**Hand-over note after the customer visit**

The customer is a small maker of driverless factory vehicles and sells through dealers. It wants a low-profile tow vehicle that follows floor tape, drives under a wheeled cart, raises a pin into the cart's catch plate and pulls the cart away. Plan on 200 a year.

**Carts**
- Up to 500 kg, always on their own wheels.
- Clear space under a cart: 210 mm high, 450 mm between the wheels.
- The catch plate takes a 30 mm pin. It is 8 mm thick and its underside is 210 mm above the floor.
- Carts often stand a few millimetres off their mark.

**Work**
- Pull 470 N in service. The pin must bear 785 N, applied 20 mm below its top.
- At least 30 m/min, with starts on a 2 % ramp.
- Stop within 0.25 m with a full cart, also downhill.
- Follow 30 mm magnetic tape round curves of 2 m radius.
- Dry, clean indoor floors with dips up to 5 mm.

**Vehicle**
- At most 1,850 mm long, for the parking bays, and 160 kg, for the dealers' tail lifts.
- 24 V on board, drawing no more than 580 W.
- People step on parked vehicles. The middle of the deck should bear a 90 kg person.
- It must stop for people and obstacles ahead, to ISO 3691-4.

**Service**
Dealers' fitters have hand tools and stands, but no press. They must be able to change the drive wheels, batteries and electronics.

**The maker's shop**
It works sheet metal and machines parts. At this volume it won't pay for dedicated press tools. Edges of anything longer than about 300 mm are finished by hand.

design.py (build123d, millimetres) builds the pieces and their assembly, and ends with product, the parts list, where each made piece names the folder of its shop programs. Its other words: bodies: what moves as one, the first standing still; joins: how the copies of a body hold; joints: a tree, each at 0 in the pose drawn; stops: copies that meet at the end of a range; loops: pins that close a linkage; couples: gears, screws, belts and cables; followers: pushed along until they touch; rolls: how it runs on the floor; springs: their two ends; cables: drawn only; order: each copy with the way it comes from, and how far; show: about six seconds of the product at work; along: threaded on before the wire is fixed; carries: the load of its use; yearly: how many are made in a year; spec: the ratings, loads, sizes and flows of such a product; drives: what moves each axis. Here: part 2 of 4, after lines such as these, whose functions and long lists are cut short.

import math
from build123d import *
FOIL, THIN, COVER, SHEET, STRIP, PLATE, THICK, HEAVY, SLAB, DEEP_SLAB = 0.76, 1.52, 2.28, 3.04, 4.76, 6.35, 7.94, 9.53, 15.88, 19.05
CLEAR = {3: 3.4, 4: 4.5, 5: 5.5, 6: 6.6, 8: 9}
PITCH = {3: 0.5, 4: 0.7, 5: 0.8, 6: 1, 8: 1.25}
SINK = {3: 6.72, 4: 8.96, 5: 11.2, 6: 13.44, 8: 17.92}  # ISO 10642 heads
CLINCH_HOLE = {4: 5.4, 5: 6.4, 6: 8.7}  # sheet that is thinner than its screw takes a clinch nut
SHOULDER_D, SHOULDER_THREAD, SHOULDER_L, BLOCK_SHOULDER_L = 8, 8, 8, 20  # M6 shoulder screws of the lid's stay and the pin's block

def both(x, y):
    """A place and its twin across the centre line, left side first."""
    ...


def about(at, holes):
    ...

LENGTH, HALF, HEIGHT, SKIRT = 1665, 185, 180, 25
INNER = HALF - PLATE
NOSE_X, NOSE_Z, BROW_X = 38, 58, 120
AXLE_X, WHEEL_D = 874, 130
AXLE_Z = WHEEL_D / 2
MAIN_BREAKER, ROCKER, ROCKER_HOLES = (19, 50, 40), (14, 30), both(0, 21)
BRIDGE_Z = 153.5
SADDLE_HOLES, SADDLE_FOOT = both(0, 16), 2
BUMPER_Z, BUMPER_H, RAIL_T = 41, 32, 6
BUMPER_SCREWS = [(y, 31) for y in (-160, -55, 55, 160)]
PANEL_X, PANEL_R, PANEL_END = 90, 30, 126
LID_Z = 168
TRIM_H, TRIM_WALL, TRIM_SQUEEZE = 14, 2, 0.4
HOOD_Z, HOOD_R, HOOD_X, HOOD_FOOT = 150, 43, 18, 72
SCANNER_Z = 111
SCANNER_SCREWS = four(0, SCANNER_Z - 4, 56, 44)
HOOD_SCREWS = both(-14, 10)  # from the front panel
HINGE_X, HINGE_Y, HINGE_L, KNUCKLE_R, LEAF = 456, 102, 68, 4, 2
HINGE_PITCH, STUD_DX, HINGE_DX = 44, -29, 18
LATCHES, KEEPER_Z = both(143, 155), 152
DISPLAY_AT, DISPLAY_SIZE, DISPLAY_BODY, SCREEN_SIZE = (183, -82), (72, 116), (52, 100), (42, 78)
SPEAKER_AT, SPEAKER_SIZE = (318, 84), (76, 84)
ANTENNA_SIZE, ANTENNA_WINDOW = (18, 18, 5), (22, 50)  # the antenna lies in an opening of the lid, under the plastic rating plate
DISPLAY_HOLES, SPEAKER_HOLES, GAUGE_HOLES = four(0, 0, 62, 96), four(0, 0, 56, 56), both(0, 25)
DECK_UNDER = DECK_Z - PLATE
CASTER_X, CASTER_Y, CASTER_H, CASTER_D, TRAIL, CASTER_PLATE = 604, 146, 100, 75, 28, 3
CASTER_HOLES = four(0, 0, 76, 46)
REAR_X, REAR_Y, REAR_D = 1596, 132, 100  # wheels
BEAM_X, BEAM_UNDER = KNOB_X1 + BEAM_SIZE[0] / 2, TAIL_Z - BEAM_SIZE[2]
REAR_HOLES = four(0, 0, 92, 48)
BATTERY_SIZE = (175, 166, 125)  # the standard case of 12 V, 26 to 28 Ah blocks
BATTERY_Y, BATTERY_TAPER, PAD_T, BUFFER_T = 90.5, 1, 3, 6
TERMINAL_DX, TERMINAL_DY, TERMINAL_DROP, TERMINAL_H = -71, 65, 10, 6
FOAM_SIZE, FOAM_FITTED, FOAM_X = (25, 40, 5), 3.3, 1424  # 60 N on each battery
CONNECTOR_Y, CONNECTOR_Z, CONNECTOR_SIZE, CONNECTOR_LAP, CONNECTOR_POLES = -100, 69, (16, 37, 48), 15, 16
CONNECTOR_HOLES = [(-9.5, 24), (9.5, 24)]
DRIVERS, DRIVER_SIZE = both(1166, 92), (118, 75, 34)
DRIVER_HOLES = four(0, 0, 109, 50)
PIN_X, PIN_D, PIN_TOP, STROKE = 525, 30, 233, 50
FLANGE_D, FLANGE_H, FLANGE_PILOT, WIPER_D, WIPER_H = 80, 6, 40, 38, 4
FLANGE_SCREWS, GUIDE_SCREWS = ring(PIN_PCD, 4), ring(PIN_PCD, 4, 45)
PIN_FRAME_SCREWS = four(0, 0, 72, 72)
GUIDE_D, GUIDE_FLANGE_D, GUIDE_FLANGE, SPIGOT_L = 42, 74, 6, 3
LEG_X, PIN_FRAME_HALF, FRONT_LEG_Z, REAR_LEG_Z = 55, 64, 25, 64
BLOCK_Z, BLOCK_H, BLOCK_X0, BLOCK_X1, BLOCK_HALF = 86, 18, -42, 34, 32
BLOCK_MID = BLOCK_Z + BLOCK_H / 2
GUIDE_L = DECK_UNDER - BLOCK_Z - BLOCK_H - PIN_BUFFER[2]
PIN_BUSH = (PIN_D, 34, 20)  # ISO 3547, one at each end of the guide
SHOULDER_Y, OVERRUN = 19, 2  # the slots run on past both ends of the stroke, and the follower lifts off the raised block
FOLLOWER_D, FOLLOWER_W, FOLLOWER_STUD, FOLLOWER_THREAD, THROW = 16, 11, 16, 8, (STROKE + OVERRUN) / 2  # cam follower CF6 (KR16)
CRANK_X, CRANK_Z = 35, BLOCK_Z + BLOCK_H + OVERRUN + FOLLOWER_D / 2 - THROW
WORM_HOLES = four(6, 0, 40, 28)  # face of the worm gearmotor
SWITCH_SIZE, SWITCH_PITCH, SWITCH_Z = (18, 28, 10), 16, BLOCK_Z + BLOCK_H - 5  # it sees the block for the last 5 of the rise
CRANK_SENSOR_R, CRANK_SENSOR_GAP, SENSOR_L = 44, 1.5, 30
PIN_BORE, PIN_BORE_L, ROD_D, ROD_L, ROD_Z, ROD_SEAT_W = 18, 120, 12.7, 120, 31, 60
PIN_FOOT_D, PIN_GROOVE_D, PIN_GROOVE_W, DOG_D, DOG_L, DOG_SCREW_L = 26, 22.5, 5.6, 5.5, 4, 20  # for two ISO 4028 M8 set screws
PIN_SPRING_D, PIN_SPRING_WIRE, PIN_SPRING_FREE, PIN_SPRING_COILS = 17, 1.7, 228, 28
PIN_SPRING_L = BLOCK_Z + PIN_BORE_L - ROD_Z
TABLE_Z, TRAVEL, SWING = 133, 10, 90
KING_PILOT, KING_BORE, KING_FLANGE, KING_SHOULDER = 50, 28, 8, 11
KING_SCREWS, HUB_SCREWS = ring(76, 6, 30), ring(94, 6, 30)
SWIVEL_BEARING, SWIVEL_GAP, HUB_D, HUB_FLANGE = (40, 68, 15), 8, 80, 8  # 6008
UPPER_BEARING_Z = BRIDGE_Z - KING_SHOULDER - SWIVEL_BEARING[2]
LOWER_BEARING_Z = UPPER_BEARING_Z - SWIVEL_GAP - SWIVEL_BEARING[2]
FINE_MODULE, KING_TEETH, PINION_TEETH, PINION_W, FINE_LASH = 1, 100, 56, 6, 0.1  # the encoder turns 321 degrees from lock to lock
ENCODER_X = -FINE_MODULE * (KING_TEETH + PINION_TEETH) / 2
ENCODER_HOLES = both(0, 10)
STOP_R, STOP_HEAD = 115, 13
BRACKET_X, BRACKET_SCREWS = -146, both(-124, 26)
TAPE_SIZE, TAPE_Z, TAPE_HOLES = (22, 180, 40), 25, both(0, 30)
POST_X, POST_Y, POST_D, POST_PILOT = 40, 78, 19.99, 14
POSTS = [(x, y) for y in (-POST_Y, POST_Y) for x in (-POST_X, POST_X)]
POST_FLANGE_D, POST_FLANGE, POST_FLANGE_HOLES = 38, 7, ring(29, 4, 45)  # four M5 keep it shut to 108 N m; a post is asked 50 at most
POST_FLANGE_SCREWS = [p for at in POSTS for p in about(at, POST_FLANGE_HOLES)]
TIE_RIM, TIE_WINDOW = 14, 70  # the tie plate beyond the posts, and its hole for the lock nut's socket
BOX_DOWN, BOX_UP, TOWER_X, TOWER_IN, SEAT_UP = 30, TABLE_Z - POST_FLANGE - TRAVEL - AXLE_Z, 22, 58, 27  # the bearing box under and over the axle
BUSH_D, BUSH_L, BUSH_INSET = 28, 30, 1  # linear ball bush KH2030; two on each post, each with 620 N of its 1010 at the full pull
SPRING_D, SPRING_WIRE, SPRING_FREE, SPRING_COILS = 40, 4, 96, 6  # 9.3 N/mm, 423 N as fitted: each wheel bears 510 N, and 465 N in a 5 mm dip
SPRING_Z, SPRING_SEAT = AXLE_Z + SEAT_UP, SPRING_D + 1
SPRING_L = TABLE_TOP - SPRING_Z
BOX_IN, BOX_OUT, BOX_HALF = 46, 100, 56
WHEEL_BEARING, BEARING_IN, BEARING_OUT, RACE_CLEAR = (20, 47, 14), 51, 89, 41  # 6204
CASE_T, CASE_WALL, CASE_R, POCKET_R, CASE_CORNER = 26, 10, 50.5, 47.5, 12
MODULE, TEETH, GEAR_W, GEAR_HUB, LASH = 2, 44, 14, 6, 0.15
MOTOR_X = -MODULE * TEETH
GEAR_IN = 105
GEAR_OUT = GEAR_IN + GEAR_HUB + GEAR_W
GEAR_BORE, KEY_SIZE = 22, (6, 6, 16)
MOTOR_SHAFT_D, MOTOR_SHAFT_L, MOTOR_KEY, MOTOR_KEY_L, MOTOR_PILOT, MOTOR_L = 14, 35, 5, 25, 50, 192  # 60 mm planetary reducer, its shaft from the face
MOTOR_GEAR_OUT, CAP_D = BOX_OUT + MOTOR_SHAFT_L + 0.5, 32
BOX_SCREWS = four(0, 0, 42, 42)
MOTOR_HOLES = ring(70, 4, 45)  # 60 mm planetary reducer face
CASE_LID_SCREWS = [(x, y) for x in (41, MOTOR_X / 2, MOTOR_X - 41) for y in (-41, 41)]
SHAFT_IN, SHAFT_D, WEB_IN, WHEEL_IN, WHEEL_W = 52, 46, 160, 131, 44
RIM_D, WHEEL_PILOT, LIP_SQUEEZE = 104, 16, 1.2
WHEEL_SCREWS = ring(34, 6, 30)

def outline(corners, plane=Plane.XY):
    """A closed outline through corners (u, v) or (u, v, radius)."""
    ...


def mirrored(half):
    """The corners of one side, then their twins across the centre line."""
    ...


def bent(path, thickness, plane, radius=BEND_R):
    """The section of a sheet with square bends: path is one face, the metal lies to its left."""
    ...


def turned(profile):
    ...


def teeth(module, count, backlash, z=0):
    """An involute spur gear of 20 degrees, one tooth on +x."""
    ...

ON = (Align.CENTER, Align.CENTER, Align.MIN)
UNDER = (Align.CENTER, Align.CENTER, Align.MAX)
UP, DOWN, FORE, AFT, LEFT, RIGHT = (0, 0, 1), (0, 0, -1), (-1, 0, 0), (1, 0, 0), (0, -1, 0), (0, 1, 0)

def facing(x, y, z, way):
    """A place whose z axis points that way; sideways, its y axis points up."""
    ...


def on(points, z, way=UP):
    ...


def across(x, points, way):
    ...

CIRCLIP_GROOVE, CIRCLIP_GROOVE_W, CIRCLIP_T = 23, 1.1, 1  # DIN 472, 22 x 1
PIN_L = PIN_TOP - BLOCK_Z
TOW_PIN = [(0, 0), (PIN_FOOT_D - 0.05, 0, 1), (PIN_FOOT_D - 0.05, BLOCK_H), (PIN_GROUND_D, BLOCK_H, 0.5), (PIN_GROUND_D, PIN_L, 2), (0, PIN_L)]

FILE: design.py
PIN_FLANGE = [(PIN_D + 1, -SPIGOT_L, 0.5), (FLANGE_PILOT - 0.3, -SPIGOT_L, 0.5), (FLANGE_PILOT - 0.3, 0), (FLANGE_D, 0, 0.3), (FLANGE_D, FLANGE_H, 2),
              (WIPER_D, FLANGE_H, 0.5), (WIPER_D, FLANGE_H - WIPER_H), (PIN_D + 1, FLANGE_H - WIPER_H)]
PIN_GUIDE = [(PIN_BUSH[1], -GUIDE_L, 0.8), (GUIDE_D, -GUIDE_L, 0.5), (GUIDE_D, -GUIDE_FLANGE), (GUIDE_FLANGE_D, -GUIDE_FLANGE, 0.5), (GUIDE_FLANGE_D, 0, 0.5),
             (FLANGE_PILOT - 0.3, 0), (FLANGE_PILOT - 0.3, SPIGOT_L, 0.5), (PIN_BUSH[1], SPIGOT_L, 0.8)]
SPRING_ROD = [(0, 0), (ROD_D, 0, 0.3), (ROD_D, ROD_L, 2), (0, ROD_L)]
PIN_HOLE_DEPTH, BLOCK_TAP_DEPTH, ROD_TAP, PIN_BORE_LEAD = 12, 12, 12, 1


def tapped(thread, depth):
    """The section of a blind tapped hole under z = 0, with the drill's run-on and point."""
    core, drilled = round(thread - PITCH[thread] + 0.04, 1), depth + 3 * PITCH[thread]
    return turned([(0, 0), (thread, 0), (thread, -depth), (core, -depth), (core, -drilled), (0, -drilled - 0.3 * core)])


def blind_hole(thread, depth):
    with BuildPart() as hole:
        revolve(tapped(thread, depth))
    return hole.part


def make_tow_pin():
    with BuildPart() as pin:
        revolve(turned(TOW_PIN))
        # its shoulder stands on the block, whose two set screws lock into this groove with their dog points
        with Locations((0, 0, (BLOCK_H - PIN_GROOVE_W) / 2)):
            add(sleeve(PIN_GROOVE_D, PIN_D, PIN_GROOVE_W), mode=Mode.SUBTRACT)
        with Locations((0, 0, PIN_L)):
            add(blind_hole(6, PIN_HOLE_DEPTH), mode=Mode.SUBTRACT)  # for a puller
        revolve(turned([(0, 0), (PIN_BORE + 2 * PIN_BORE_LEAD, 0), (PIN_BORE, PIN_BORE_LEAD), (PIN_BORE, PIN_BORE_L), (0, PIN_BORE_L)]), mode=Mode.SUBTRACT)  # for its spring
    return pin.part


def make_pin_flange():
    with BuildPart() as flange:
        revolve(turned(PIN_FLANGE))
        with Locations(*on(FLANGE_SCREWS, FLANGE_H)):
            CounterSinkHole(CLEAR[5] / 2, SINK[5] / 2, counter_sink_angle=90)
    return flange.part


def make_pin_guide():
    # holds a plain bush at each end
    with BuildPart() as guide:
        revolve(turned(PIN_GUIDE))
        with Locations(*GUIDE_SCREWS):
            Hole(CLEAR[6] / 2)
    return guide.part


SWITCH_HOLES = about((0, SWITCH_Z), both(0, SWITCH_PITCH / 2))
CRANK_SENSOR_Z = CRANK_Z + CRANK_SENSOR_R
WORM_SCREWS = [(-x, CRANK_Z + y) for x, y in WORM_HOLES]


def make_pin_frame():
    # hangs under the deck: the front leg guides the block, the rear leg carries the motor
    out, top = LEG_X + SHEET, DECK_UNDER
    slot = STROKE + 2 * OVERRUN
    with BuildPart() as frame:
        extrude(bent([(out, REAR_LEG_Z), (out, top), (-out, top), (-out, FRONT_LEG_Z)], SHEET, Plane.XZ), PIN_FRAME_HALF, both=True)
        with Locations((0, 0, top)):
            Hole(GUIDE_FLANGE_D / 2 + 1, SHEET)
            with Locations(*PIN_FRAME_SCREWS):
                Hole(CLINCH_HOLE[6] / 2, SHEET)
        with BuildSketch(Plane.YZ.offset(-out)):
            with Locations(*[(y, BLOCK_MID - STROKE / 2) for y in (-SHOULDER_Y, SHOULDER_Y)]):
                SlotOverall(slot + SHOULDER_D, SHOULDER_D + 0.4, rotation=90)
            with Locations(*SWITCH_HOLES):
                Circle(3 / 2)
        extrude(amount=SHEET, mode=Mode.SUBTRACT)
        with BuildSketch(Plane.YZ.offset(LEG_X)):
            with Locations((0, CRANK_Z)):
                Circle(14.4 / 2)
            with Locations((0, CRANK_SENSOR_Z)):
                Circle(8 / 2)
            with Locations(*WORM_SCREWS):
                Circle(CLEAR[4] / 2)
        extrude(amount=SHEET, mode=Mode.SUBTRACT)
    return frame.part


def make_spring_seat():
    # welded between the frame's legs, it carries the spring and its rod
    out, under = LEG_X + SHEET, ROD_Z - SHEET
    with BuildPart() as seat:
        extrude(bent([(-LEG_X, under), (out, under), (out, REAR_LEG_Z)], SHEET, Plane.XZ), ROD_SEAT_W / 2, both=True)
        with Locations((0, 0, ROD_Z)):
            Hole(CLEAR[6] / 2, SHEET)
    return seat.part


def make_spring_rod():
    # guides the spring below the pin
    with BuildPart() as rod:
        revolve(turned(SPRING_ROD))
        with Locations(facing(0, 0, 0, DOWN)):
            add(blind_hole(6, ROD_TAP), mode=Mode.SUBTRACT)
    return rod.part


BLOCK_CORNER = 4
BLOCK_END_HOLES = [(BLOCK_X0, y, BLOCK_H / 2) for y in (-SHOULDER_Y, SHOULDER_Y)]


def make_pin_block():
    with BuildPart() as block:
        extrude(outline(mirrored([(BLOCK_X0, BLOCK_HALF, BLOCK_CORNER), (BLOCK_X1, BLOCK_HALF, BLOCK_CORNER)])), BLOCK_H, dir=UP)
        revolve(turned([(0, 0), (PIN_FOOT_D, 0), (PIN_FOOT_D, BLOCK_H - 0.5), (PIN_FOOT_D + 1, BLOCK_H), (0, BLOCK_H)]), mode=Mode.SUBTRACT)
        with Locations(*[facing(*p, FORE) for p in BLOCK_END_HOLES]):
            add(blind_hole(6, BLOCK_TAP_DEPTH), mode=Mode.SUBTRACT)
        with Locations(*[facing(0, way[1] * BLOCK_HALF, BLOCK_H / 2, way) for way in (LEFT, RIGHT)]):
            Hole(8 / 2, BLOCK_HALF)
    return block.part


CRANK_BOSS, WORM_SHAFT_D = 13, 8


def make_pin_crank():
    # its half disc covers the crank's sensor from one dead centre to the other, wherever the pin is held
    with BuildPart() as crank:
        with BuildSketch():
            Circle(CRANK_SENSOR_R + 6)
            split(bisect_by=Plane.YZ)
            with Locations((0, THROW / 2)):
                SlotCenterToCenter(THROW, 2 * CRANK_BOSS, rotation=90)
        extrude(amount=HEAVY)
        Hole(WORM_SHAFT_D / 2)
        with Locations((0, THROW)):
            Hole(6 / 2)
        with Locations(facing(-CRANK_BOSS, 0, HEAVY / 2, FORE)):
            Hole(5 / 2, CRANK_BOSS)
    return crank.part


def make_pin_spring():
    # presses the pin up from inside
    with BuildPart() as spring:
        Cylinder(PIN_SPRING_D / 2, PIN_SPRING_L, align=ON)
        Hole(PIN_SPRING_D / 2 - PIN_SPRING_WIRE)
    return spring.part


KING_OD = FINE_MODULE * (KING_TEETH + 2)
KING_END, KING_RELIEF = LOWER_BEARING_Z - 10 - BRIDGE_Z, LOWER_BEARING_Z + 1 - BRIDGE_Z
KING_THREAD, KING_PITCH, KING_RELIEF_W, KING_RELIEF_D = SWIVEL_BEARING[0], 1.5, 3.15, 37.6  # KM8 lock nut
KINGPIN = [(KING_BORE, KING_END, 1.5), (KING_THREAD, KING_END, 1.2), (KING_THREAD, KING_RELIEF - 1), (SWIVEL_BEARING[0] + 0.01, KING_RELIEF),
           (SWIVEL_BEARING[0] + 0.01, -KING_SHOULDER), (48, -KING_SHOULDER, 0.3), (48, -KING_FLANGE), (KING_OD, -KING_FLANGE), (KING_OD, 0),
           (KING_PILOT, 0), (KING_PILOT, 6, 0.8), (KING_BORE, 6, 4)]
HUB_TOP, HUB_END = UPPER_BEARING_Z + SWIVEL_BEARING[2] - TABLE_Z, LOWER_BEARING_Z - TABLE_Z
HUB_SEAT = SWIVEL_BEARING[1] - 0.01  # K7
SWIVEL_HUB = [(HUB_SEAT, HUB_END, 0.8), (HUB_D, HUB_END, 0.8), (HUB_D, -HUB_FLANGE), (108, -HUB_FLANGE, 0.5), (108, 0, 0.5), (HUB_D, 0),
              (HUB_D, HUB_TOP, 0.8), (HUB_SEAT, HUB_TOP, 0.8), (HUB_SEAT, HUB_TOP - SWIVEL_BEARING[2]), (61, HUB_TOP - SWIVEL_BEARING[2]),
              (61, HUB_END + SWIVEL_BEARING[2]), (HUB_SEAT, HUB_END + SWIVEL_BEARING[2])]
PINION_OD = FINE_MODULE * (PINION_TEETH + 2)
ENCODER_PINION = [(6, 0, 0.4), (PINION_OD, 0), (PINION_OD, PINION_W), (6, PINION_W, 0.4)]
SWIVEL_SPACER = [(40.3, 0, 0.5), (48, 0, 0.3), (48, 1), (60, 1, 0.5), (60, SWIVEL_GAP - 1, 0.5), (48, SWIVEL_GAP - 1), (48, SWIVEL_GAP, 0.3), (40.3, SWIVEL_GAP, 0.5)]
TIE_Z = AXLE_Z - BOX_DOWN - TRAVEL
POST_L, POST_PILOT_L, POST_TAP, POST_RELIEF_D, POST_RELIEF_W = TABLE_Z - TIE_Z, 9, 46, 19.4, 2
GUIDE_POST = [(0, -POST_L), (POST_D, -POST_L, 1), (POST_D, -POST_FLANGE), (POST_FLANGE_D, -POST_FLANGE, 0.5), (POST_FLANGE_D, 0, 0.5),
              (POST_PILOT - 0.02, 0), (POST_PILOT - 0.02, POST_PILOT_L, 0.6), (0, POST_PILOT_L)]
SHAFT_TAP, WHEEL_TAP = 20, 12
WHEEL_SHAFT = [(d, u - SHAFT_IN, *c) for d, u, *c in [
    (0, SHAFT_IN), (WHEEL_BEARING[0] + 0.01, SHAFT_IN, 1), (WHEEL_BEARING[0] + 0.01, GEAR_IN + 0.5), (GEAR_BORE - 0.02, GEAR_IN + 0.5, 0.5),
    (GEAR_BORE - 0.02, GEAR_OUT), (SHAFT_D, GEAR_OUT, 0.5), (SHAFT_D, WEB_IN, 1),
    (WHEEL_PILOT - 0.03, WEB_IN), (WHEEL_PILOT - 0.03, WHEEL_IN + WHEEL_W - 1, 1), (0, WHEEL_IN + WHEEL_W - 1)]]
KEY_AT_U, KEYSEAT_DEPTH = (GEAR_IN + GEAR_OUT) / 2 + 0.5, 3.5
SPACER_L = BEARING_OUT - BEARING_IN - WHEEL_BEARING[2]
BEARING_SPACER = [(20.3, 0, 0.5), (27, 0, 0.3), (27, SPACER_L / 2 - 3), (WHEEL_BEARING[1] - 1, SPACER_L / 2 - 3, 0.5), (WHEEL_BEARING[1] - 1, SPACER_L / 2 + 3, 0.5),
                  (27, SPACER_L / 2 + 3), (27, SPACER_L, 0.3), (20.3, SPACER_L, 0.5)]
END_WASHER = [(8.5, 0, 0.3), (27, 0, 0.4), (27, 4, 0.4), (8.5, 4, 0.3)]
GEAR_OD, GEAR_L = MODULE * (TEETH + 2), GEAR_HUB + GEAR_W
WHEEL_GEAR = [(GEAR_BORE, 0, 0.4), (37, 0, 0.5), (37, GEAR_HUB), (GEAR_OD, GEAR_HUB), (GEAR_OD, GEAR_L), (GEAR_BORE, GEAR_L, 0.6)]
MOTOR_GEAR_L = MOTOR_GEAR_OUT - GEAR_IN
MOTOR_GEAR = [(MOTOR_SHAFT_D, 0, 0.5), (30, 0, 0.5), (30, GEAR_HUB), (GEAR_OD, GEAR_HUB), (GEAR_OD, GEAR_L), (26, GEAR_L),
              (26, MOTOR_GEAR_L, 0.5), (MOTOR_SHAFT_D, MOTOR_GEAR_L, 0.3)]
CAP_BORE, CAP_INSIDE, CAP_SPIGOT = 28, 12, 3
SHAFT_CAP = [(0, -CAP_SPIGOT), (CAP_D, -CAP_SPIGOT, 0.5), (CAP_D, 0), (CAP_D + 8, 0), (CAP_D + 8, 1.5, 0.3), (CAP_D, 1.5), (CAP_D, CAP_INSIDE + 2, 1), (0, CAP_INSIDE + 2)]
WHEEL_KEYWAY, MOTOR_KEYWAY = GEAR_BORE / 2 + 2.8, MOTOR_SHAFT_D / 2 + 2.3  # DIN 6885
WHEEL_HUB = [(90, 0, 1), (RIM_D, 0), (RIM_D, WHEEL_W), (WHEEL_PILOT, WHEEL_W, 0.5), (WHEEL_PILOT, WEB_IN - WHEEL_IN, 0.8), (90, WEB_IN - WHEEL_IN)]


def make_kingpin():
    # hollow for the cables; the teeth on its flange turn the angle encoder
    with BuildPart() as kingpin:
        revolve(turned(KINGPIN))
        extrude(teeth(FINE_MODULE, KING_TEETH, FINE_LASH), 100, both=True, mode=Mode.INTERSECT)
        with Locations((0, 0, KING_RELIEF)):
            add(sleeve(KING_RELIEF_D, KING_THREAD + 2, -KING_RELIEF_W), mode=Mode.SUBTRACT)
        with Locations(*KING_SCREWS):
            Hole(6 / 2)
    return kingpin.part


def make_swivel_hub():
    with BuildPart() as hub:
        revolve(turned(SWIVEL_HUB))
        with Locations(*HUB_SCREWS):
            Hole(CLEAR[5] / 2)
    return hub.part


def make_swivel_spacer():
    # faced to the length of the hub's shoulder, it lies between the inner rings: the lock nut's 50 N m, and the press that
    # sets the kingpin, bear on it and not on the balls; its collar keeps it in the middle until the kingpin comes
    with BuildPart() as spacer:
        revolve(turned(SWIVEL_SPACER))
    return spacer.part


def make_turntable():
    with BuildPart() as table:
        wing, tongue = POST_Y + 30, 42
        half = [(BRACKET_X + 8, tongue, 8), (-POST_X - 19, tongue, 15), (-POST_X - 19, wing, 15), (POST_X + 19, wing, 15)]
        extrude(outline(mirrored(half)), HEAVY, dir=UP)
        Hole(HUB_D / 2 + 0.15)
        for places, diameter in ((POSTS, POST_PILOT), (both(0, POST_Y), SPRING_SEAT), (HUB_SCREWS + BRACKET_SCREWS, 5), ([(-STOP_R, 0)], 8),
                                 ([(ENCODER_X, 0)], 12), (about((ENCODER_X, 0), ENCODER_HOLES), CLEAR[3])):
            with Locations(*places):
                Hole(diameter / 2)
        with Locations(*on(POST_FLANGE_SCREWS, HEAVY)):
            CounterSinkHole(CLEAR[5] / 2, SINK[5] / 2, counter_sink_angle=90)
    return table.part


def make_encoder_pinion():
    with BuildPart() as pinion:
        revolve(turned(ENCODER_PINION))
        extrude(teeth(FINE_MODULE, PINION_TEETH, FINE_LASH), 20, both=True, mode=Mode.INTERSECT)
    return pinion.part


def make_sensor_bracket():
    # aluminium, so that it doesn't bend the tape's field; slots set the sensor's height
    with BuildPart() as bracket:
        extrude(bent([(40, 0), (0, 0), (0, TAPE_Z + 3 - TABLE_Z)], SHEET, Plane.XZ), 42, both=True)
        with Locations(*about((-BRACKET_X, 0), BRACKET_SCREWS)):
            Hole(CLEAR[5] / 2, SHEET)
        with BuildSketch(Plane.YZ):
            with Locations(*[(y, TAPE_Z + TAPE_SIZE[2] / 2 + 4 - TABLE_Z) for _, y in TAPE_HOLES]):
                SlotCenterToCenter(16, CLEAR[4], rotation=90)
        extrude(amount=SHEET, mode=Mode.SUBTRACT)
    return bracket.part


def make_guide_post():
    # its flange is screwed under the turntable, and limits the wheel's rise
    with BuildPart() as post:
        revolve(turned(GUIDE_POST))
        with BuildSketch(Plane.XZ):  # the grinding relief is round, since the post bends here
            with Locations((POST_RELIEF_D / 2, -POST_FLANGE - POST_RELIEF_W / 2)):
                SlotOverall(POST_FLANGE_D / 2, POST_RELIEF_W, align=(Align.MIN, Align.CENTER))
        revolve(mode=Mode.SUBTRACT)
        with Locations((0, 0, POST_PILOT_L), facing(0, 0, -POST_L, DOWN)):
            add(blind_hole(8, POST_TAP), mode=Mode.SUBTRACT)
        with Locations(*POST_FLANGE_HOLES):
            Hole(5 / 2)
    return post.part


def make_tie_plate():
    # ties the lower ends of the four posts, so that the two wheels' overhangs balance, and limits the wheels' drop
    # its screws are as long as the caps', so they too let the springs go slack before they come out
    with BuildPart() as plate:
        with BuildSketch():
            RectangleRounded(2 * (POST_X + TIE_RIM), 2 * (POST_Y + TIE_RIM), TIE_RIM)
            Circle(TIE_WINDOW / 2, mode=Mode.SUBTRACT)
        extrude(amount=-PLATE)
        with Locations(*on(POSTS, -PLATE, DOWN)):
            CounterSinkHole(CLEAR[8] / 2, SINK[8] / 2, counter_sink_angle=90)
    return plate.part


def make_spring_cap():
    # lies over the spring's hole in the turntable; the free spring stands 36 proud, and the two screws reach 43 into the posts,
    # so they start by hand, guide the cap and wind the spring down
    with BuildPart() as cap:
        with BuildSketch():
            SlotOverall(2 * (POST_X + TIE_RIM), SPRING_SEAT + 5)
        extrude(amount=PLATE)
        with Locations((-POST_X, 0, PLATE), (POST_X, 0, PLATE)):
            CounterSinkHole(CLEAR[8] / 2, SINK[8] / 2, counter_sink_angle=90)
    return cap.part


def make_suspension_spring():
    with BuildPart() as spring:
        Cylinder(SPRING_D / 2, SPRING_L, align=ON)
        Hole(SPRING_D / 2 - SPRING_WIRE)
    return spring.part


BOX_TAP = 12


def make_bearing_box():
    # z along the axle from its outer face, y up; the spring stands between its two towers, whose tops limit the wheel's rise
    depth, seat, post = BOX_OUT - BOX_IN, BOX_OUT - BEARING_IN, POST_Y - BOX_OUT
    with BuildPart() as box:
        Box(2 * BOX_HALF, 2 * BOX_DOWN, depth, align=UNDER)
        with Locations(*[(side * (BOX_HALF + TOWER_X) / 2, (BOX_DOWN + BOX_UP) / 2) for side in (-1, 1)]):
            Box(BOX_HALF - TOWER_X, BOX_UP - BOX_DOWN, BOX_OUT - TOWER_IN, align=UNDER)
        revolve(turned([(0, 0), (WHEEL_BEARING[1] + 1.6, 0), (WHEEL_BEARING[1], -0.8), (WHEEL_BEARING[1], -seat), (RACE_CLEAR, -seat),
                        (RACE_CLEAR, -depth), (0, -depth)]), mode=Mode.SUBTRACT)
        with Locations(facing(0, BOX_DOWN, post, RIGHT)):
            Hole(SPRING_SEAT / 2, BOX_DOWN - SEAT_UP)
        with Locations(*[facing(x, y, post, way) for x in (-POST_X, POST_X) for y, way in ((BOX_UP, RIGHT), (-BOX_DOWN, LEFT))]):
            CounterSinkHole(BUSH_D / 2, BUSH_D / 2 + 0.5, counter_sink_angle=90)
        with Locations(*BOX_SCREWS):
            add(blind_hole(5, BOX_TAP), mode=Mode.SUBTRACT)
    return box.part


CASE_SIZE = (2 * CASE_R - MOTOR_X, 2 * CASE_R)
CASE_SPIGOT, CASE_TAP = BEARING_OUT + WHEEL_BEARING[2] + 0.1 - BOX_OUT, 8


def make_gear_case():
    # piloted on the outer wheel bearing; carries the motor and holds the grease
    with BuildPart() as case:
        with BuildSketch():
            with Locations((MOTOR_X / 2, 0)):
                RectangleRounded(*CASE_SIZE, CASE_CORNER)
        extrude(amount=CASE_T)
        with Locations((0, 0, CASE_T), (MOTOR_X, 0, CASE_T)):
            Hole(POCKET_R, CASE_T - CASE_WALL)
        Hole(RACE_CLEAR / 2)
        revolve(turned([(0, 0), (WHEEL_BEARING[1] + 1, 0), (WHEEL_BEARING[1], 0.5), (WHEEL_BEARING[1], CASE_SPIGOT), (0, CASE_SPIGOT)]), mode=Mode.SUBTRACT)
        with Locations(facing(MOTOR_X, 0, 0, DOWN)):
            CounterSinkHole(MOTOR_PILOT / 2, MOTOR_PILOT / 2 + 0.5, counter_sink_angle=90)
        with Locations(*on(BOX_SCREWS, CASE_WALL)):
            CounterSinkHole(CLEAR[5] / 2, SINK[5] / 2, counter_sink_angle=90)
        with Locations(*on(about((MOTOR_X, 0), MOTOR_HOLES), CASE_WALL)):
            CounterSinkHole(CLEAR[5] / 2, SINK[5] / 2, counter_sink_angle=90)
        with Locations(*on(CASE_LID_SCREWS, CASE_T)):
            add(blind_hole(3, CASE_TAP), mode=Mode.SUBTRACT)
    return case.part


def make_gear_case_lid():
    # it passes over the wheel's shaft, so gears and motor are reached with only the wheel off
    with BuildPart() as lid:
        with BuildSketch():
            with Locations((MOTOR_X / 2, 0)):
                RectangleRounded(*CASE_SIZE, CASE_CORNER)
            Circle(SHAFT_D / 2 + 1, mode=Mode.SUBTRACT)
            with Locations((MOTOR_X, 0)):
                Circle(CAP_D / 2 + 0.15, mode=Mode.SUBTRACT)
        extrude(amount=SHEET)
        with Locations(*on(CASE_LID_SCREWS, SHEET)):
            CounterSinkHole(CLEAR[3] / 2, SINK[3] / 2, counter_sink_angle=90)
    return lid.part


def make_shaft_cap():
    # closes the lid over the end of the reducer's shaft
    with BuildPart() as cap:
        revolve(turned(SHAFT_CAP))
        with Locations((0, 0, CAP_INSIDE)):
            Cylinder(CAP_BORE / 2, CAP_INSIDE + CAP_SPIGOT, align=UNDER, mode=Mode.SUBTRACT)
    return cap.part


def make_wheel_shaft():
    with BuildPart() as shaft:
        revolve(turned(WHEEL_SHAFT))
        with Locations(facing(0, 0, 0, DOWN)):
            add(blind_hole(8, SHAFT_TAP), mode=Mode.SUBTRACT)
        with BuildSketch(Plane.YZ.offset(GEAR_BORE / 2 - KEYSEAT_DEPTH)):
            with Locations((0, KEY_AT_U - SHAFT_IN)):
                SlotOverall(KEY_SIZE[2], KEY_SIZE[0], rotation=90)
        extrude(amount=KEY_SIZE[1], mode=Mode.SUBTRACT)
        with Locations(*on(WHEEL_SCREWS, WEB_IN - SHAFT_IN)):
            add(blind_hole(5, WHEEL_TAP), mode=Mode.SUBTRACT)
    return shaft.part


def make_bearing_spacer():
    # its collar keeps it in the middle of the bore until the shaft comes
    with BuildPart() as spacer:
        revolve(turned(BEARING_SPACER))
    return spacer.part


def make_end_washer():
    with BuildPart() as washer:
        revolve(turned(END_WASHER))
    return washer.part


def make_wheel_gear():
    with BuildPart() as gear:
        revolve(turned(WHEEL_GEAR))
        extrude(teeth(MODULE, TEETH, LASH), 30, both=True, mode=Mode.INTERSECT)
        Box(WHEEL_KEYWAY, KEY_SIZE[0], GEAR_L, align=(Align.MIN, Align.CENTER, Align.MIN), mode=Mode.SUBTRACT)
    return gear.part


def make_motor_gear():
    with BuildPart() as gear:
        revolve(turned(MOTOR_GEAR))
        extrude(teeth(MODULE, TEETH, LASH), MOTOR_GEAR_L, both=True, mode=Mode.INTERSECT)
        Box(MOTOR_KEYWAY, MOTOR_KEY, MOTOR_GEAR_L, align=(Align.MIN, Align.CENTER, Align.MIN), mode=Mode.SUBTRACT)
    return gear.part


def make_wheel_hub():
    with BuildPart() as hub:
        revolve(turned(WHEEL_HUB))
        with Locations(*on(WHEEL_SCREWS, WHEEL_W)):
            CounterSinkHole(CLEAR[5] / 2, SINK[5] / 2, counter_sink_angle=90)
    return hub.part


def make_tyre():
    # rubber
    with BuildPart() as tyre:
        revolve(outline([(RIM_D / 2, 0), (WHEEL_D / 2, 0, 4), (WHEEL_D / 2, WHEEL_W, 4), (RIM_D / 2, WHEEL_W)], Plane.XZ))
    return tyre.part


# ================================================================ standard parts
def sleeve(bore, outside, length):
    with BuildPart() as part:
        revolve(turned([(bore, 0), (outside, 0), (outside, length), (bore, length)]))
    return part.part


def make_screw(standard, d, length):
    """Its origin is on the face under the head, or on the top of a countersunk or headless screw; the shank points to -z."""
    key = {"ISO4762": {3: 2.5, 4: 3, 5: 4, 6: 5, 8: 6}, "ISO7380": {3: 2, 4: 2.5, 5: 3, 6: 4, 8: 5}, "ISO10642": {3: 2, 4: 2.5, 5: 3, 6: 4, 8: 5},
           "ISO4026": {5: 2.5}}[standard][d]
    shank = [(0, -length), (d, -length, 0.4)]
    if standard == "ISO4762":
        wide, top = {3: 5.5, 4: 7, 5: 8.5, 6: 10, 8: 13}[d], d
        head = [(d, 0), (wide, 0), (wide, top, d / 10)]
    elif standard == "ISO7380":
        wide, top = {3: 5.7, 4: 7.6, 5: 9.5, 6: 10.5, 8: 14}[d], 0.55 * d
        head = [(d, 0), (wide, 0), (wide, 0.15 * top), (0.86 * wide, 0.5 * top), (0.66 * wide, 0.82 * top), (0.46 * wide, top)]
    elif standard == "ISO10642":
        head, top = [(d, (d - SINK[d]) / 2), (SINK[d], 0)], 0
    else:
        head, top = [(d, 0)], 0
    with BuildPart() as screw:
        revolve(turned(shank + head + [(0, top)]))
        with BuildSketch(Plane.XY.offset(top)):
            RegularPolygon(key / 2, 6, major_radius=False)
        extrude(amount=-0.4 * d, mode=Mode.SUBTRACT)
    return screw.part


def make_nut(thread, flats, height, collar=0):
    """A hexagon nut; with a collar it is a nylon-insert nut."""
    with BuildPart() as nut:
        with BuildSketch():
            RegularPolygon(flats / 2, 6, major_radius=False)
        extrude(amount=height)
        if collar:
            Cylinder(0.47 * flats, height + collar, align=ON)
        Hole(thread / 2)
    return nut.part


def make_clinch_nut(thread):
    body, high = {4: (7.9, 2), 5: (8.7, 2), 6: (11, 4)}[thread]
    with BuildPart() as nut:
        revolve(turned([(thread, -0.9), (CLINCH_HOLE[thread], -0.9), (CLINCH_HOLE[thread], 0), (body, 0), (body, high), (thread, high)]))
    return nut.part


def make_stud():
    with BuildPart() as stud:
        revolve(turned([(0, 0), (4, 0), (4, 10, 0.4), (0, 10)]))
    return stud.part


def make_inner_ring(bore, outside, width):
    return sleeve(bore, bore + 0.32 * (outside - bore), width)


def make_outer_ring(bore, outside, width):
    """With its seals, which lie 0.3 under the faces."""
    inside, rim = bore + 0.32 * (outside - bore) + 0.2, outside - 0.26 * (outside - bore)
    with BuildPart() as race:
        revolve(turned([(inside, 0.3), (rim, 0.3), (rim, 0), (outside, 0), (outside, width), (rim, width), (rim, width - 0.3), (inside, width - 0.3)]))
    return race.part

def make_lock_nut():
    with BuildPart() as nut:
        revolve(turned([(KING_THREAD, 0), (58, 0, 0.5), (58, 6), (49, 9), (KING_THREAD, 9)]))
        with PolarLocations(29, 4, 45):
            Box(5, 6, 20, mode=Mode.SUBTRACT)
    return nut.part


def make_key():
    with BuildPart() as key:
        with BuildSketch(Plane.YZ):
            SlotOverall(KEY_SIZE[2], KEY_SIZE[0], rotation=90)
        extrude(amount=KEY_SIZE[1])
    return key.part


def make_v_ring():
    with BuildPart() as seal:
        revolve(turned([(SHAFT_D - 1.2, 3), (SHAFT_D + 2, 3), (SHAFT_D + 8, 0), (SHAFT_D + 10, 0), (SHAFT_D + 4, 4.2), (SHAFT_D + 10, 4.2), (SHAFT_D + 10, 9),
                        (SHAFT_D - 1.2, 9)]))
    return seal.part


def make_wiper():
    with BuildPart() as wiper:
        revolve(turned([(PIN_D + 1, 0), (WIPER_D + 0.1, 0), (WIPER_D + 0.1, WIPER_H), (PIN_D - 1.1, WIPER_H), (PIN_D - 1.1, WIPER_H - 1)]))
    return wiper.part


def make_grommet(hole, bore, wall=SHEET):
    lip = hole + 6
    with BuildPart() as grommet:
        revolve(turned([(bore, -1.5, 0.5), (hole + 1.6, -1.5, 0.7), (hole + 1.6, 0), (hole, 0), (hole, wall), (lip, wall), (lip, wall + 1.5, 0.8), (bore, wall + 1.5, 0.5)]))
    return grommet.part


def make_circlip():
    with BuildPart() as clip:
        with BuildSketch():
            Circle(CIRCLIP_GROOVE / 2)
            Circle(18 / 2, mode=Mode.SUBTRACT)
            Rectangle(CIRCLIP_GROOVE, 5, align=(Align.MIN, Align.CENTER), mode=Mode.SUBTRACT)
        extrude(amount=-CIRCLIP_T)
    return clip.part


def make_cable_saddle():
    # its cushion closes on the cables in the 20 x 7 window
    with BuildPart() as saddle:
        Box(12, 42, SADDLE_FOOT, align=ON)
        Box(12, 24, 9, align=ON)
        Box(12, 20, 7.2, align=ON, mode=Mode.SUBTRACT)
        with Locations(*SADDLE_HOLES):
            Hole(CLEAR[4] / 2)
    return saddle.part


def make_foam_pad():
    with BuildPart() as pad:
        Box(*FOAM_SIZE, align=UNDER)
    return pad.part


def make_shoulder_screw(length):
    """The shoulder seats at z = 0."""
    with BuildPart() as screw:
        top, tip = length + 5.5, -SHOULDER_THREAD
        revolve(turned([(0, tip), (6, tip, 0.5), (6, 0), (SHOULDER_D, 0), (SHOULDER_D, length), (13, length), (13, top, 0.5), (0, top)]))
        with BuildSketch(Plane.XY.offset(top)):
            RegularPolygon(2, 6, major_radius=False)
        extrude(amount=-3, mode=Mode.SUBTRACT)
    return screw.part


def make_dog_screw():
    """ISO 4028; its origin is the middle of its top face."""
    with BuildPart() as screw:
        revolve(turned([(0, -DOG_SCREW_L), (DOG_D, -DOG_SCREW_L, 0.3), (DOG_D, DOG_L - DOG_SCREW_L), (8, DOG_L - DOG_SCREW_L, 0.6), (8, 0, 0.6), (0, 0)]))
        with BuildSketch():
            RegularPolygon(2, 6, major_radius=False)
        extrude(amount=-5, mode=Mode.SUBTRACT)
    return screw.part


def make_clamp_knob():
    with BuildPart() as knob:
        revolve(turned([(0, -12), (6, -12, 0.5), (6, 0), (12, 0), (12, 14), (22, 14, 1), (22, 22, 1), (0, 22)]))
    return knob.part


# ================================================================ bought units
def make_bumper_strip():
    depth, high = NOSE_X - RAIL_T, BUMPER_H / 2
    with BuildPart() as strip:
        extrude(outline([(0, -high, 12), (depth, -high), (depth, high), (0, high, 12)], Plane.XZ), HALF, both=True)
        fillet([e for f in strip.faces().filter_by(Plane.XZ) for e in f.edges() if e.center().X < depth - 1], 4)
    return strip.part


def make_bumper_rail():
    with BuildPart() as rail:
        Box(RAIL_T, 2 * HALF - 2, BUMPER_H - 2, align=(Align.MAX, Align.CENTER, Align.CENTER))
        with Locations(*[facing(0, y, z - BUMPER_Z, AFT) for y, z in BUMPER_SCREWS]):
            Hole(5 / 2)
    return rail.part


def make_edge_trim():
    """A rubber channel pushed over the front panel's upper edge."""
    end, out = BROW_X - 1, INNER + TRIM_WALL
    with BuildPart() as trim:
        face = PANEL_X - TRIM_WALL
        extrude(bent([(PANEL_END, out), (face, out), (face, -out), (PANEL_END, -out)], COVER + 2 * TRIM_WALL, Plane.XY, PANEL_R - COVER - TRIM_WALL), TRIM_H, dir=DOWN)
        path = [(PANEL_END, INNER), (PANEL_X, INNER), (PANEL_X, -INNER), (PANEL_END, -INNER)]
        extrude(bent(path, COVER, Plane.XY.offset(-TRIM_WALL), PANEL_R - COVER), TRIM_H, dir=DOWN, mode=Mode.SUBTRACT)
        split(bisect_by=Plane.YZ.offset(end), keep=Keep.BOTTOM)
    return trim.part


SCANNER_NOSE, SCANNER_R = -34, 33
SCANNER_TOP, SCANNER_TOP_HOLES = HOOD_Z - COVER - SCANNER_Z, about((COVER, 0), HOOD_SCREWS)


def make_scanner():
    """Its back is at x = 0."""
    with BuildPart() as scanner:
        with Locations((-5, 0, 0)):
            Box(10, 75, 68)
        fillet(scanner.edges().filter_by(Axis.X), 4)
        for low, high, radius in ((-31, -5, SCANNER_R - 3), (2, 34, SCANNER_R)):
            with BuildSketch(Plane.XY.offset(low)):
                with Locations((SCANNER_NOSE, 0)):
                    Circle(radius)
                    Rectangle(-SCANNER_NOSE - 5, 2 * radius, align=(Align.MIN, Align.CENTER))
            extrude(amount=high - low)
        with Locations(*[facing(0, y, z - SCANNER_Z, AFT) for y, z in SCANNER_SCREWS]):
            Hole(4 / 2, 8)
        with Locations((SCANNER_TOP_HOLES[0][0], 0, SCANNER_TOP)):
            Box(10, 30, 4, align=UNDER)
        with Locations(*on(SCANNER_TOP_HOLES, SCANNER_TOP)):
            Hole(3 / 2, 6)
    return scanner.part


def make_scanner_window():
    with BuildPart() as window:
        with BuildSketch(Plane.XY.offset(-5)):
            with Locations((SCANNER_NOSE, 0)):
                Circle(SCANNER_R + 0.5)
                Rectangle(24, 2 * SCANNER_R + 1, align=(Align.MIN, Align.CENTER))
            with Locations((-10, 0)):
                Rectangle(20, 80, align=(Align.MIN, Align.CENTER), mode=Mode.SUBTRACT)
        extrude(amount=7)
    return window.part


FITTING_DEPTH = {12: 18, 16: 28, 22: 38}


def make_fitting(thread, head):
    """A panel fitting: head (diameter, z) outside the panel, threaded barrel and plug behind it."""
    depth = FITTING_DEPTH[thread]
    barrel = [(0, -depth), (thread - 4, -depth, 0.5), (thread - 4, -12), (thread, -12, 0.5), (thread, 0)]
    with BuildPart() as fitting:
        revolve(turned(barrel + head + [(0, (barrel + head)[-1][1])]))
    return fitting.part


def make_push_button():
    return make_fitting(16, [(21, 0), (21, 9, 1), (17, 9), (17, 14, 2)])


def make_reset_button():
    return make_fitting(16, [(21, 0), (21, 8, 1), (18, 8), (18, 17), (15, 17), (15, 13)])


def make_reset_lens():
    with BuildPart() as lens:
        revolve(turned([(0, 13), (15, 13), (15, 17), (18, 17), (18, 22, 1.5), (0, 22)]))
    return lens.part


def make_start_button():
    """A flush key in a rectangular frame."""
    with BuildPart() as button:
        add(make_fitting(16, []))
        with BuildSketch():
            RectangleRounded(18, 22, 1.5)
        extrude(amount=2)
        with BuildSketch(Plane.XY.offset(2)):
            RectangleRounded(15, 19, 1)
            RectangleRounded(12, 16, 0.8, mode=Mode.SUBTRACT)
        extrude(amount=-1.5, mode=Mode.SUBTRACT)
    return button.part


def make_lid_button():
    return make_fitting(12, [(15, 0), (15, 8, 0.5), (12, 8), (12, 12, 1.5)])


def make_sounder():
    return make_fitting(16, [(25, 0), (25, 16, 2), (14, 16), (14, 14)])


def make_rotary_switch():
    with BuildPart() as switch:
        add(make_fitting(16, [(24, 0), (24, 8, 1), (19, 8), (19, 11, 1)]))
        with BuildSketch(Plane.XY.offset(11)):
            SlotOverall(19, 6, rotation=90)
        extrude(amount=9)
    return switch.part


def make_stop_switch():
    return make_fitting(22, [(36, 0), (36, 3, 0.5), (30, 3), (30, 18, 1.5)])


def make_stop_mushroom():
    with BuildPart() as mushroom:
        revolve(outline([(0, 18), (10, 18), (10, 24), (21, 27, 1), (21, 35, 4), (10, 38, 10), (0, 38)], Plane.XZ))
    return mushroom.part


def make_beacon():
    with BuildPart() as beacon:
        add(make_fitting(22, [(31, 0), (31, 15, 1), (18, 15), (18, 35)]))
        revolve(outline([(0, 35), (14.5, 35), (14.5, 50, 6), (0, 50)], Plane.XZ))
    return beacon.part


def make_beacon_lens():
    with BuildPart() as lens:
        revolve(turned([(24, 15), (28, 15), (28, 35), (24, 35)]))
    return lens.part


def make_charging_socket():
    return make_fitting(22, [(30, 0), (30, 3, 0.5), (24, 3), (24, 9, 0.5), (18, 9), (18, 2)])


def make_antenna():
    # a patch on its own ground plane; its face, at z = 0, lies level with the lid's top
    with BuildPart() as antenna:
        Box(*ANTENNA_SIZE, align=UNDER)
        fillet(antenna.edges().filter_by(Axis.Z), 2)
    return antenna.part


def make_display():
    with BuildPart() as display:
        with BuildSketch():
            RectangleRounded(*DISPLAY_SIZE, 4)
        extrude(amount=5)
        chamfer(display.edges().group_by(Axis.Z)[-1], 1)
        with BuildSketch():
            RectangleRounded(*DISPLAY_BODY, 2)
        extrude(amount=-26)
        with Locations((0, 0, 5)):
            Box(*SCREEN_SIZE, 1.5, align=UNDER, mode=Mode.SUBTRACT)
        with Locations(*DISPLAY_HOLES):
            Hole(3 / 2, 4.4)
    return display.part


def make_display_glass():
    with BuildPart() as glass:
        Box(*SCREEN_SIZE, 1, align=ON)
    return glass.part


def make_loudspeaker():
    with BuildPart() as speaker:
        x, y = SPEAKER_SIZE[0] / 2, SPEAKER_SIZE[1] / 2
        with BuildSketch(Plane.YZ):
            with BuildLine():
                Polyline((-y, 6), (-y, 0), (y, 0), (y, 6))
                ThreePointArc((y, 6), (0, 12), (-y, 6))
            make_face()
        extrude(amount=x, both=True)
        fillet(speaker.edges().filter_by(Axis.Z), 5)
        with Locations((0, 0, 9)):
            with GridLocations(7, 1, 7, 1):
                Box(2, 50, 5, align=ON, mode=Mode.SUBTRACT)
        Cylinder(4, 8, align=UNDER)
        with Locations(*SPEAKER_HOLES):
            Hole(3 / 2, 5)
    return speaker.part


def make_light_bar():
    with BuildPart() as bar:
        with BuildSketch():
            RectangleRounded(12, 64, 3)
        extrude(amount=6)
        fillet(bar.edges().group_by(Axis.Z)[-1], 1.5)
        Cylinder(4, 8, align=UNDER)
        with Locations(*GAUGE_HOLES):
            Hole(3 / 2, 4.5)
    return bar.part


def make_module(size, holes, thread):
    # a boxed module that hangs under z = 0 by tapped holes
    with BuildPart() as box:
        Box(*size, align=UNDER)
        fillet(box.edges().filter_by(Axis.Z), 3)
        with Locations(*holes):
            Hole(thread / 2, 7)
    return box.part


RADIO_SIZE, JUNCTION_SIZE, READER_SIZE = (56, 36, 18), (44, 40, 20), (100, 80, 17)


def make_hinge_leaf(fixed):
    """The fixed leaf has the outer knuckles and the pin, the other the middle knuckle."""
    way, reach, hole = (1, 26, HINGE_DX) if fixed else (-1, 36, STUD_DX)
    knuckles = [(y, 20) for y in (-24, 24)] if fixed else [(0, 27.6)]
    start = KNUCKLE_R + 0.5
    with BuildPart() as leaf:
        with Locations((way * (start + reach) / 2, 0, -KNUCKLE_R)):
            Box(reach - start, HINGE_L, LEAF, align=ON)
        for y, length in knuckles:
            with Locations((0, y, 0)):
                Cylinder(KNUCKLE_R, length, rotation=(90, 0, 0))
            with Locations((way * start / 2, y, -KNUCKLE_R)):
                Box(start, length, LEAF, align=ON)
        Cylinder(1.9 if fixed else 1.95, HINGE_L, rotation=(90, 0, 0), mode=Mode.ADD if fixed else Mode.SUBTRACT)
        with Locations(*both(hole, HINGE_PITCH / 2)):
            Hole(CLEAR[4] / 2)
    return leaf.part


LATCH_DEPTH, CAM_T = LID_Z - KEEPER_Z, 3


def make_latch_housing():
    with BuildPart() as housing:
        revolve(turned([(12.1, -LATCH_DEPTH + 0.2), (19, -LATCH_DEPTH + 0.2, 0.5), (19, 0), (26, 0), (26, 2.5, 1.5), (15.1, 2.5), (15.1, -2), (12.1, -2)]))
    return housing.part


def make_latch_spindle():
    with BuildPart() as spindle:
        revolve(turned([(0, -LATCH_DEPTH), (12, -LATCH_DEPTH), (12, -2), (15, -2), (15, 2), (0, 2)]))
        with Locations((0, 0, -LATCH_DEPTH)):
            Box(7, 7, CAM_T - 0.3, align=UNDER)
            Hole(4 / 2, 7)
        with Locations((0, 0, 2)):
            Box(2, 16, 4, mode=Mode.SUBTRACT)
    return spindle.part


def make_latch_cam():
    with BuildPart() as cam:
        with BuildSketch():
            with Locations((0, -7)):
                SlotCenterToCenter(14, 15, rotation=90)
            Rectangle(7.1, 7.1, mode=Mode.SUBTRACT)
        extrude(amount=-CAM_T)
    return cam.part


def make_caster_plate():
    with BuildPart() as plate:
        with BuildSketch():
            RectangleRounded(92, 64, 8)
            with Locations(*CASTER_HOLES):
                Circle(CLEAR[8] / 2, mode=Mode.SUBTRACT)
        extrude(amount=-CASTER_PLATE)
        revolve(turned([(0, -3), (54, -3), (54, -10, 2), (12, -10), (12, -16.1), (20, -16.1), (20, -18), (0, -18)]))
    return plate.part


def fork(cheek, axle, gap, thickness):
    """Two cheeks of that outline, and the axle bolt between them."""
    with BuildPart() as part:
        for y in (gap / 2, -gap / 2 - thickness):
            extrude(outline(cheek, Plane.XZ.offset(-y)), thickness, dir=RIGHT)
        with Locations(axle):
            Cylinder(4, gap + 2 * thickness, rotation=(90, 0, 0))
        for way in (-1, 1):
            with BuildSketch(Plane((axle[0], way * (gap / 2 + thickness), axle[2]), (1, 0, 0), (0, way, 0))):
                RegularPolygon(6.5, 6, major_radius=False)
            extrude(amount=4)
    return part.part


def make_caster_fork():
    axle = CASTER_D / 2 - CASTER_H
    with BuildPart() as part:
        revolve(turned([(12.1, -16), (58, -16), (58, -10, 2), (12.1, -10)]))
        add(fork([(-21, -15), (21, -15), (TRAIL + 14, axle + 8, 12), (TRAIL + 10, axle - 12, 8), (TRAIL - 8, axle - 12, 10)], (TRAIL, 0, axle), 32, 3))
    return part.part


def make_rear_bracket():
    axle = REAR_D / 2 - BEAM_UNDER
    with BuildPart() as part:
        with BuildSketch():
            RectangleRounded(110, 66, 8)
            with Locations(*REAR_HOLES):
                Circle(CLEAR[8] / 2, mode=Mode.SUBTRACT)
        extrude(amount=-CASTER_PLATE)
        add(fork([(-32, -1), (32, -1), (13, axle - 14, 12), (-13, axle - 14, 12)], (0, 0, axle), 34, 3))
    return part.part


def make_caster_wheel(diameter, width):
    r, w = diameter / 2, width / 2
    side = [(4.05, w + 0.8), (10, w + 0.8), (12, w - 3), (r - 12, w - 3), (r - 10, w), (r, w, 5)]
    with BuildPart() as wheel:
        revolve(outline(mirrored(side), Plane.XZ))
    return wheel.part


def make_battery():
    """Its terminals stand in steps at its front corners; its carrying handle folds into the top."""
    length, width, high = BATTERY_SIZE
    with BuildPart() as battery:
        Box(length - BATTERY_TAPER, width - BATTERY_TAPER, high - 20, align=ON)
        with Locations((0, 0, high)):
            Box(length, width, 22, align=UNDER)
        fillet(battery.edges().filter_by(Axis.Z), 4)
        # the handle's bed, then the handle in it
        for (x0, x1, half), (x2, inner), amount, mode in (((-8, 58, 56), (32, 44), 7, Mode.SUBTRACT), ((-6, 56, 54), (48, 46), 6.5, Mode.ADD)):
            bail = outline(mirrored([(x2, inner, 4), (x0, inner), (x0, half), (x1, half, 8)]), Plane.XY.offset(high - 7))
            extrude(bail, amount, dir=UP, mode=mode)
        with Locations(*on(both(TERMINAL_DX - 4, TERMINAL_DY + 2), high - TERMINAL_DROP - TERMINAL_H)):
            Box(40, 36, 20, align=ON, mode=Mode.SUBTRACT)
        with Locations(*on(both(TERMINAL_DX, TERMINAL_DY), high - TERMINAL_DROP)):
            Cylinder(8, TERMINAL_H, align=UNDER)
            Hole(6 / 2, 12)
    return battery.part


def make_battery_fuse():
    # a bolt-down fuse with its holes 51 apart: the link between the two batteries
    reach = BATTERY_Y - TERMINAL_DY
    with BuildPart() as fuse:
        with BuildSketch():
            RectangleRounded(16, 2 * reach + 17, 3)
            with Locations(*both(0, reach)):
                Circle(CLEAR[6] / 2, mode=Mode.SUBTRACT)
        extrude(amount=THIN)
        with Locations((0, 0, THIN / 2)):
            Box(19, 29, 10.7)
    return fuse.part


def make_cable_lug():
    with BuildPart() as lug:
        with BuildSketch():
            with Locations((-5, 0)):
                SlotCenterToCenter(10, 12)
        extrude(amount=THIN)
        with Locations((-17, 0, 3.5)):
            Cylinder(3.5, 12, rotation=(0, 90, 0))
        Hole(6.4 / 2)
    return lug.part


def make_connector_half():
    # both halves are alike: the cables enter at z = 0, and the keyed nose, half as thick, laps over the other's
    thick, wide, long = CONNECTOR_SIZE
    with BuildPart() as half:
        Box(thick, wide, long, align=ON)
        fillet(half.edges().filter_by(Axis.Z), 2)
        with Locations((0, 0, long)):
            Box(thick, wide, CONNECTOR_LAP, align=(Align.MAX, Align.CENTER, Align.MAX), mode=Mode.SUBTRACT)
        with Locations(*on(both(0, CONNECTOR_POLES / 2), 0, DOWN)):
            Hole(5, 10)
        with Locations(*across(-thick / 2, CONNECTOR_HOLES, FORE)):
            Hole(CLEAR[3] / 2)
    return half.part


def make_din_rail(length, holes):
    # EN 60715, 35 x 7.5
    with BuildPart() as rail:
        half = [(0, 13.5), (6.5, 13.5), (6.5, 17.5), (7.5, 17.5), (7.5, 12.5), (1, 12.5)]
        extrude(outline([(x, z) for z, x in mirrored(half)], Plane.XZ), length / 2, both=True)
        with Locations(*holes):
            Hole(CLEAR[4] / 2)
    return rail.part


# length, width, height of the shoulders that hold the terminals, height over all
BREAKER, RELAY, CONTACTOR, CONVERTER, MINUS_BLOCK = (81, 18, 50, 74), (90, 45, 62, 84), (81, 45, 56, 82), (90, 35, 42, 62), (66, 27, 44, 52)
TERMINAL_INSET, TERMINAL_PITCH = 7, 8


def make_rail_unit(length, width, shoulder, height):
    # a unit that clips to the DIN rail, with terminals on both shoulders
    with BuildPart() as unit:
        half = [(4.5, 15.5), (4.5, length / 2), (shoulder, length / 2), (shoulder, length / 2 - 16), (height, length / 2 - 18)]
        foot = [(6.5, -15.5), (6.5, -17.5), (7.5, -17.5), (7.5, 17.5), (6.5, 17.5), (6.5, 15.5)]
        extrude(outline([(x, z) for z, x in mirrored(half) + foot], Plane.XZ), width / 2, both=True)
        with Locations((0, 0, shoulder)):
            with GridLocations(length - 2 * TERMINAL_INSET, TERMINAL_PITCH, 2, int((width - 2) / TERMINAL_PITCH)):
                Hole(3, 3)
        with Locations((0, 0, height)):
            Box(10, width - 6, 4, align=ON)
    return unit.part


MAIN_TERMINALS = {"line": (4.5, -20), "load": (-4.5, -20)}  # sunk in its top, under the roller seat: along the wall, and behind the panel


def make_main_breaker():
    # behind z = 0, with y up; its rocker stands in the side wall's slot, just under the outer face
    with BuildPart() as breaker:
        Box(*MAIN_BREAKER, align=UNDER)
        half, top = ROCKER[1] / 2, COVER + PLATE - 1
        extrude(outline([(-half, 0), (half, 0), (half, top - 3), (0, top - 3), (-half, top)], Plane.YZ), ROCKER[0] / 2, both=True)
        with Locations(*ROCKER_HOLES):
            Hole(3 / 2, 6)
        with Locations(*[facing(x, MAIN_BREAKER[1] / 2, z, RIGHT) for x, z in MAIN_TERMINALS.values()]):
            Hole(3, 3)
    return breaker.part


# both rows of plugs lie at the driver's front end, under the middle cover
DRIVER_PLUGS = {name: (x, y) for x, names in ((-38, ("motor", "hall", "bus in", "safe in")), (-14, ("plus", "minus", "bus out", "safe out")))
                for name, y in zip(names, (-27, -9, 9, 27))}


def make_motor_driver():
    length, width, high = DRIVER_SIZE
    with BuildPart() as driver:
        Box(length, width, 3, align=ON)
        Box(length - 20, width, high, align=ON)
        with Locations((22, 0, high)):
            with GridLocations(1, 8, 1, 8):
                Box(50, 4, 8, align=UNDER, mode=Mode.SUBTRACT)
        with Locations(*on(DRIVER_PLUGS.values(), high)):
            Box(12, 14, 8, align=ON)
        with Locations(*DRIVER_HOLES):
            Hole(CLEAR[4] / 2)
    return driver.part


MOTOR_SOCKETS = {"power": 96, "hall": 78}  # behind the reducer's face


def make_drive_motor():
    # reducer, motor and brake behind z = 0
    with BuildPart() as motor:
        for start, length in ((0, 14), (-54, 100)):
            with BuildSketch(Plane.XY.offset(start)):
                RectangleRounded(60, 60, 5)
            extrude(amount=-length)
        revolve(turned([(0, 6 - MOTOR_L), (8.1, 6 - MOTOR_L), (8.1, -MOTOR_L), (58, -MOTOR_L, 3), (58, 0), (MOTOR_PILOT - 0.02, 0),
                        (MOTOR_PILOT - 0.02, 3, 0.5), (17.1, 3), (17.1, -12), (0, -12)]))
        with Locations(*[facing(30, 0, -z, AFT) for z in MOTOR_SOCKETS.values()]):
            Cylinder(7.5, 12, align=ON)
        with Locations(*MOTOR_HOLES):
            Hole(5 / 2, 12)
    return motor.part


def make_brake_lever():
    # a quarter turn lifts the brake and latches there, so that the dead vehicle can be pushed; reached through the wheel arch
    with BuildPart() as lever:
        revolve(turned([(0, -6), (20, -6, 1), (20, 0), (8, 0), (8, 6), (0, 6)]))
        with BuildSketch(Plane.XY.offset(-6)):
            with Locations((0, 17)):
                SlotCenterToCenter(34, 12, rotation=90)
        extrude(amount=4)
    return lever.part


def make_motor_shaft():
    # with its key
    shoulder, end = GEAR_IN - BOX_OUT, MOTOR_SHAFT_L
    with BuildPart() as shaft:
        revolve(turned([(0, -12), (17, -12), (17, shoulder), (MOTOR_SHAFT_D - 0.01, shoulder), (MOTOR_SHAFT_D - 0.01, end, 0.5), (0, end)]))
        with BuildSketch(Plane.YZ.offset(4)):
            with Locations((0, (shoulder + end) / 2)):
                SlotOverall(MOTOR_KEY_L, MOTOR_KEY, rotation=90)
        extrude(amount=MOTOR_KEY)
        with Locations((0, 0, end)):
            Hole(5 / 2, 12.5)
    return shaft.part


def make_angle_encoder():
    with BuildPart() as encoder:
        revolve(turned([(0, -22), (28, -22, 1), (28, 0), (11.8, 0), (11.8, 4, 0.5), (6.2, 4), (6.2, -8), (0, -8)]))
        with Locations(*ENCODER_HOLES):
            Hole(3 / 2, 8)
    return encoder.part


def make_encoder_shaft():
    # knurled where the pinion sits
    with BuildPart() as shaft:
        revolve(turned([(0, -8), (6.08, -8), (6.08, 19.5, 0.5), (0, 19.5)]))
    return shaft.part


def make_tape_sensor():
    with BuildPart() as sensor:
        Box(*TAPE_SIZE, align=(Align.MAX, Align.CENTER, Align.MIN))
        chamfer(sensor.edges().filter_by(Axis.Y), 1.5)
        with Locations(*[facing(0, y, TAPE_SIZE[2] / 2, AFT) for _, y in TAPE_HOLES]):
            Hole(4 / 2, 9)
    return sensor.part


WORM_CAN = (9, 17)  # the motor's axis, above the output shaft and behind the face


def make_pin_motor():
    # worm gearbox and motor behind z = 0
    with BuildPart() as motor:
        with BuildSketch():
            with Locations((9, 0)):
                RectangleRounded(58, 40, 4)
        extrude(amount=-34)
        with Locations(facing(38, WORM_CAN[0], -WORM_CAN[1], AFT)):
            Cylinder(15.5, 50, align=ON)
        Cylinder(7, 2.5, align=ON)
        Hole(WORM_SHAFT_D / 2 + 0.03, 12)
        with Locations(*WORM_HOLES):
            Hole(4 / 2, 8)
    return motor.part


def make_pin_motor_shaft():
    end = LEG_X + SHEET - CRANK_X - 0.5
    with BuildPart() as shaft:
        revolve(turned([(0, -12), (WORM_SHAFT_D - 0.02, -12), (WORM_SHAFT_D - 0.02, end, 0.5), (0, end)]))
        with Locations((-WORM_SHAFT_D / 2, 0, end)):
            Box(2, WORM_SHAFT_D, 14, align=UNDER, mode=Mode.SUBTRACT)
    return shaft.part


def make_follower_stud():
    with BuildPart() as stud:
        plain = FOLLOWER_THREAD - FOLLOWER_STUD
        revolve(turned([(0, -FOLLOWER_STUD), (6, -FOLLOWER_STUD, 0.5), (6, plain), (5.99, plain), (5.99, 0), (11, 0), (11, 0.5), (8, 0.5), (8, FOLLOWER_W + 0.7),
                        (11, FOLLOWER_W + 0.7), (11, FOLLOWER_W + 1.2), (0, FOLLOWER_W + 1.2)]))
    return stud.part


def make_limit_switch():
    # inductive, made to lie on steel; its broad face looks at the block's end from 3 away
    with BuildPart() as switch:
        Box(*SWITCH_SIZE, align=ON)
        fillet(switch.edges().filter_by(Axis.Z), 2)
        with Locations(*on(both(0, SWITCH_PITCH / 2), SWITCH_SIZE[2])):
            CounterSinkHole(CLEAR[3] / 2, SINK[3] / 2, counter_sink_angle=90)
    return switch.part


def make_barrel_sensor():
    with BuildPart() as sensor:
        revolve(turned([(0, -SENSOR_L), (8, -SENSOR_L, 0.5), (8, 0, 0.5), (0, 0)]))
    return sensor.part
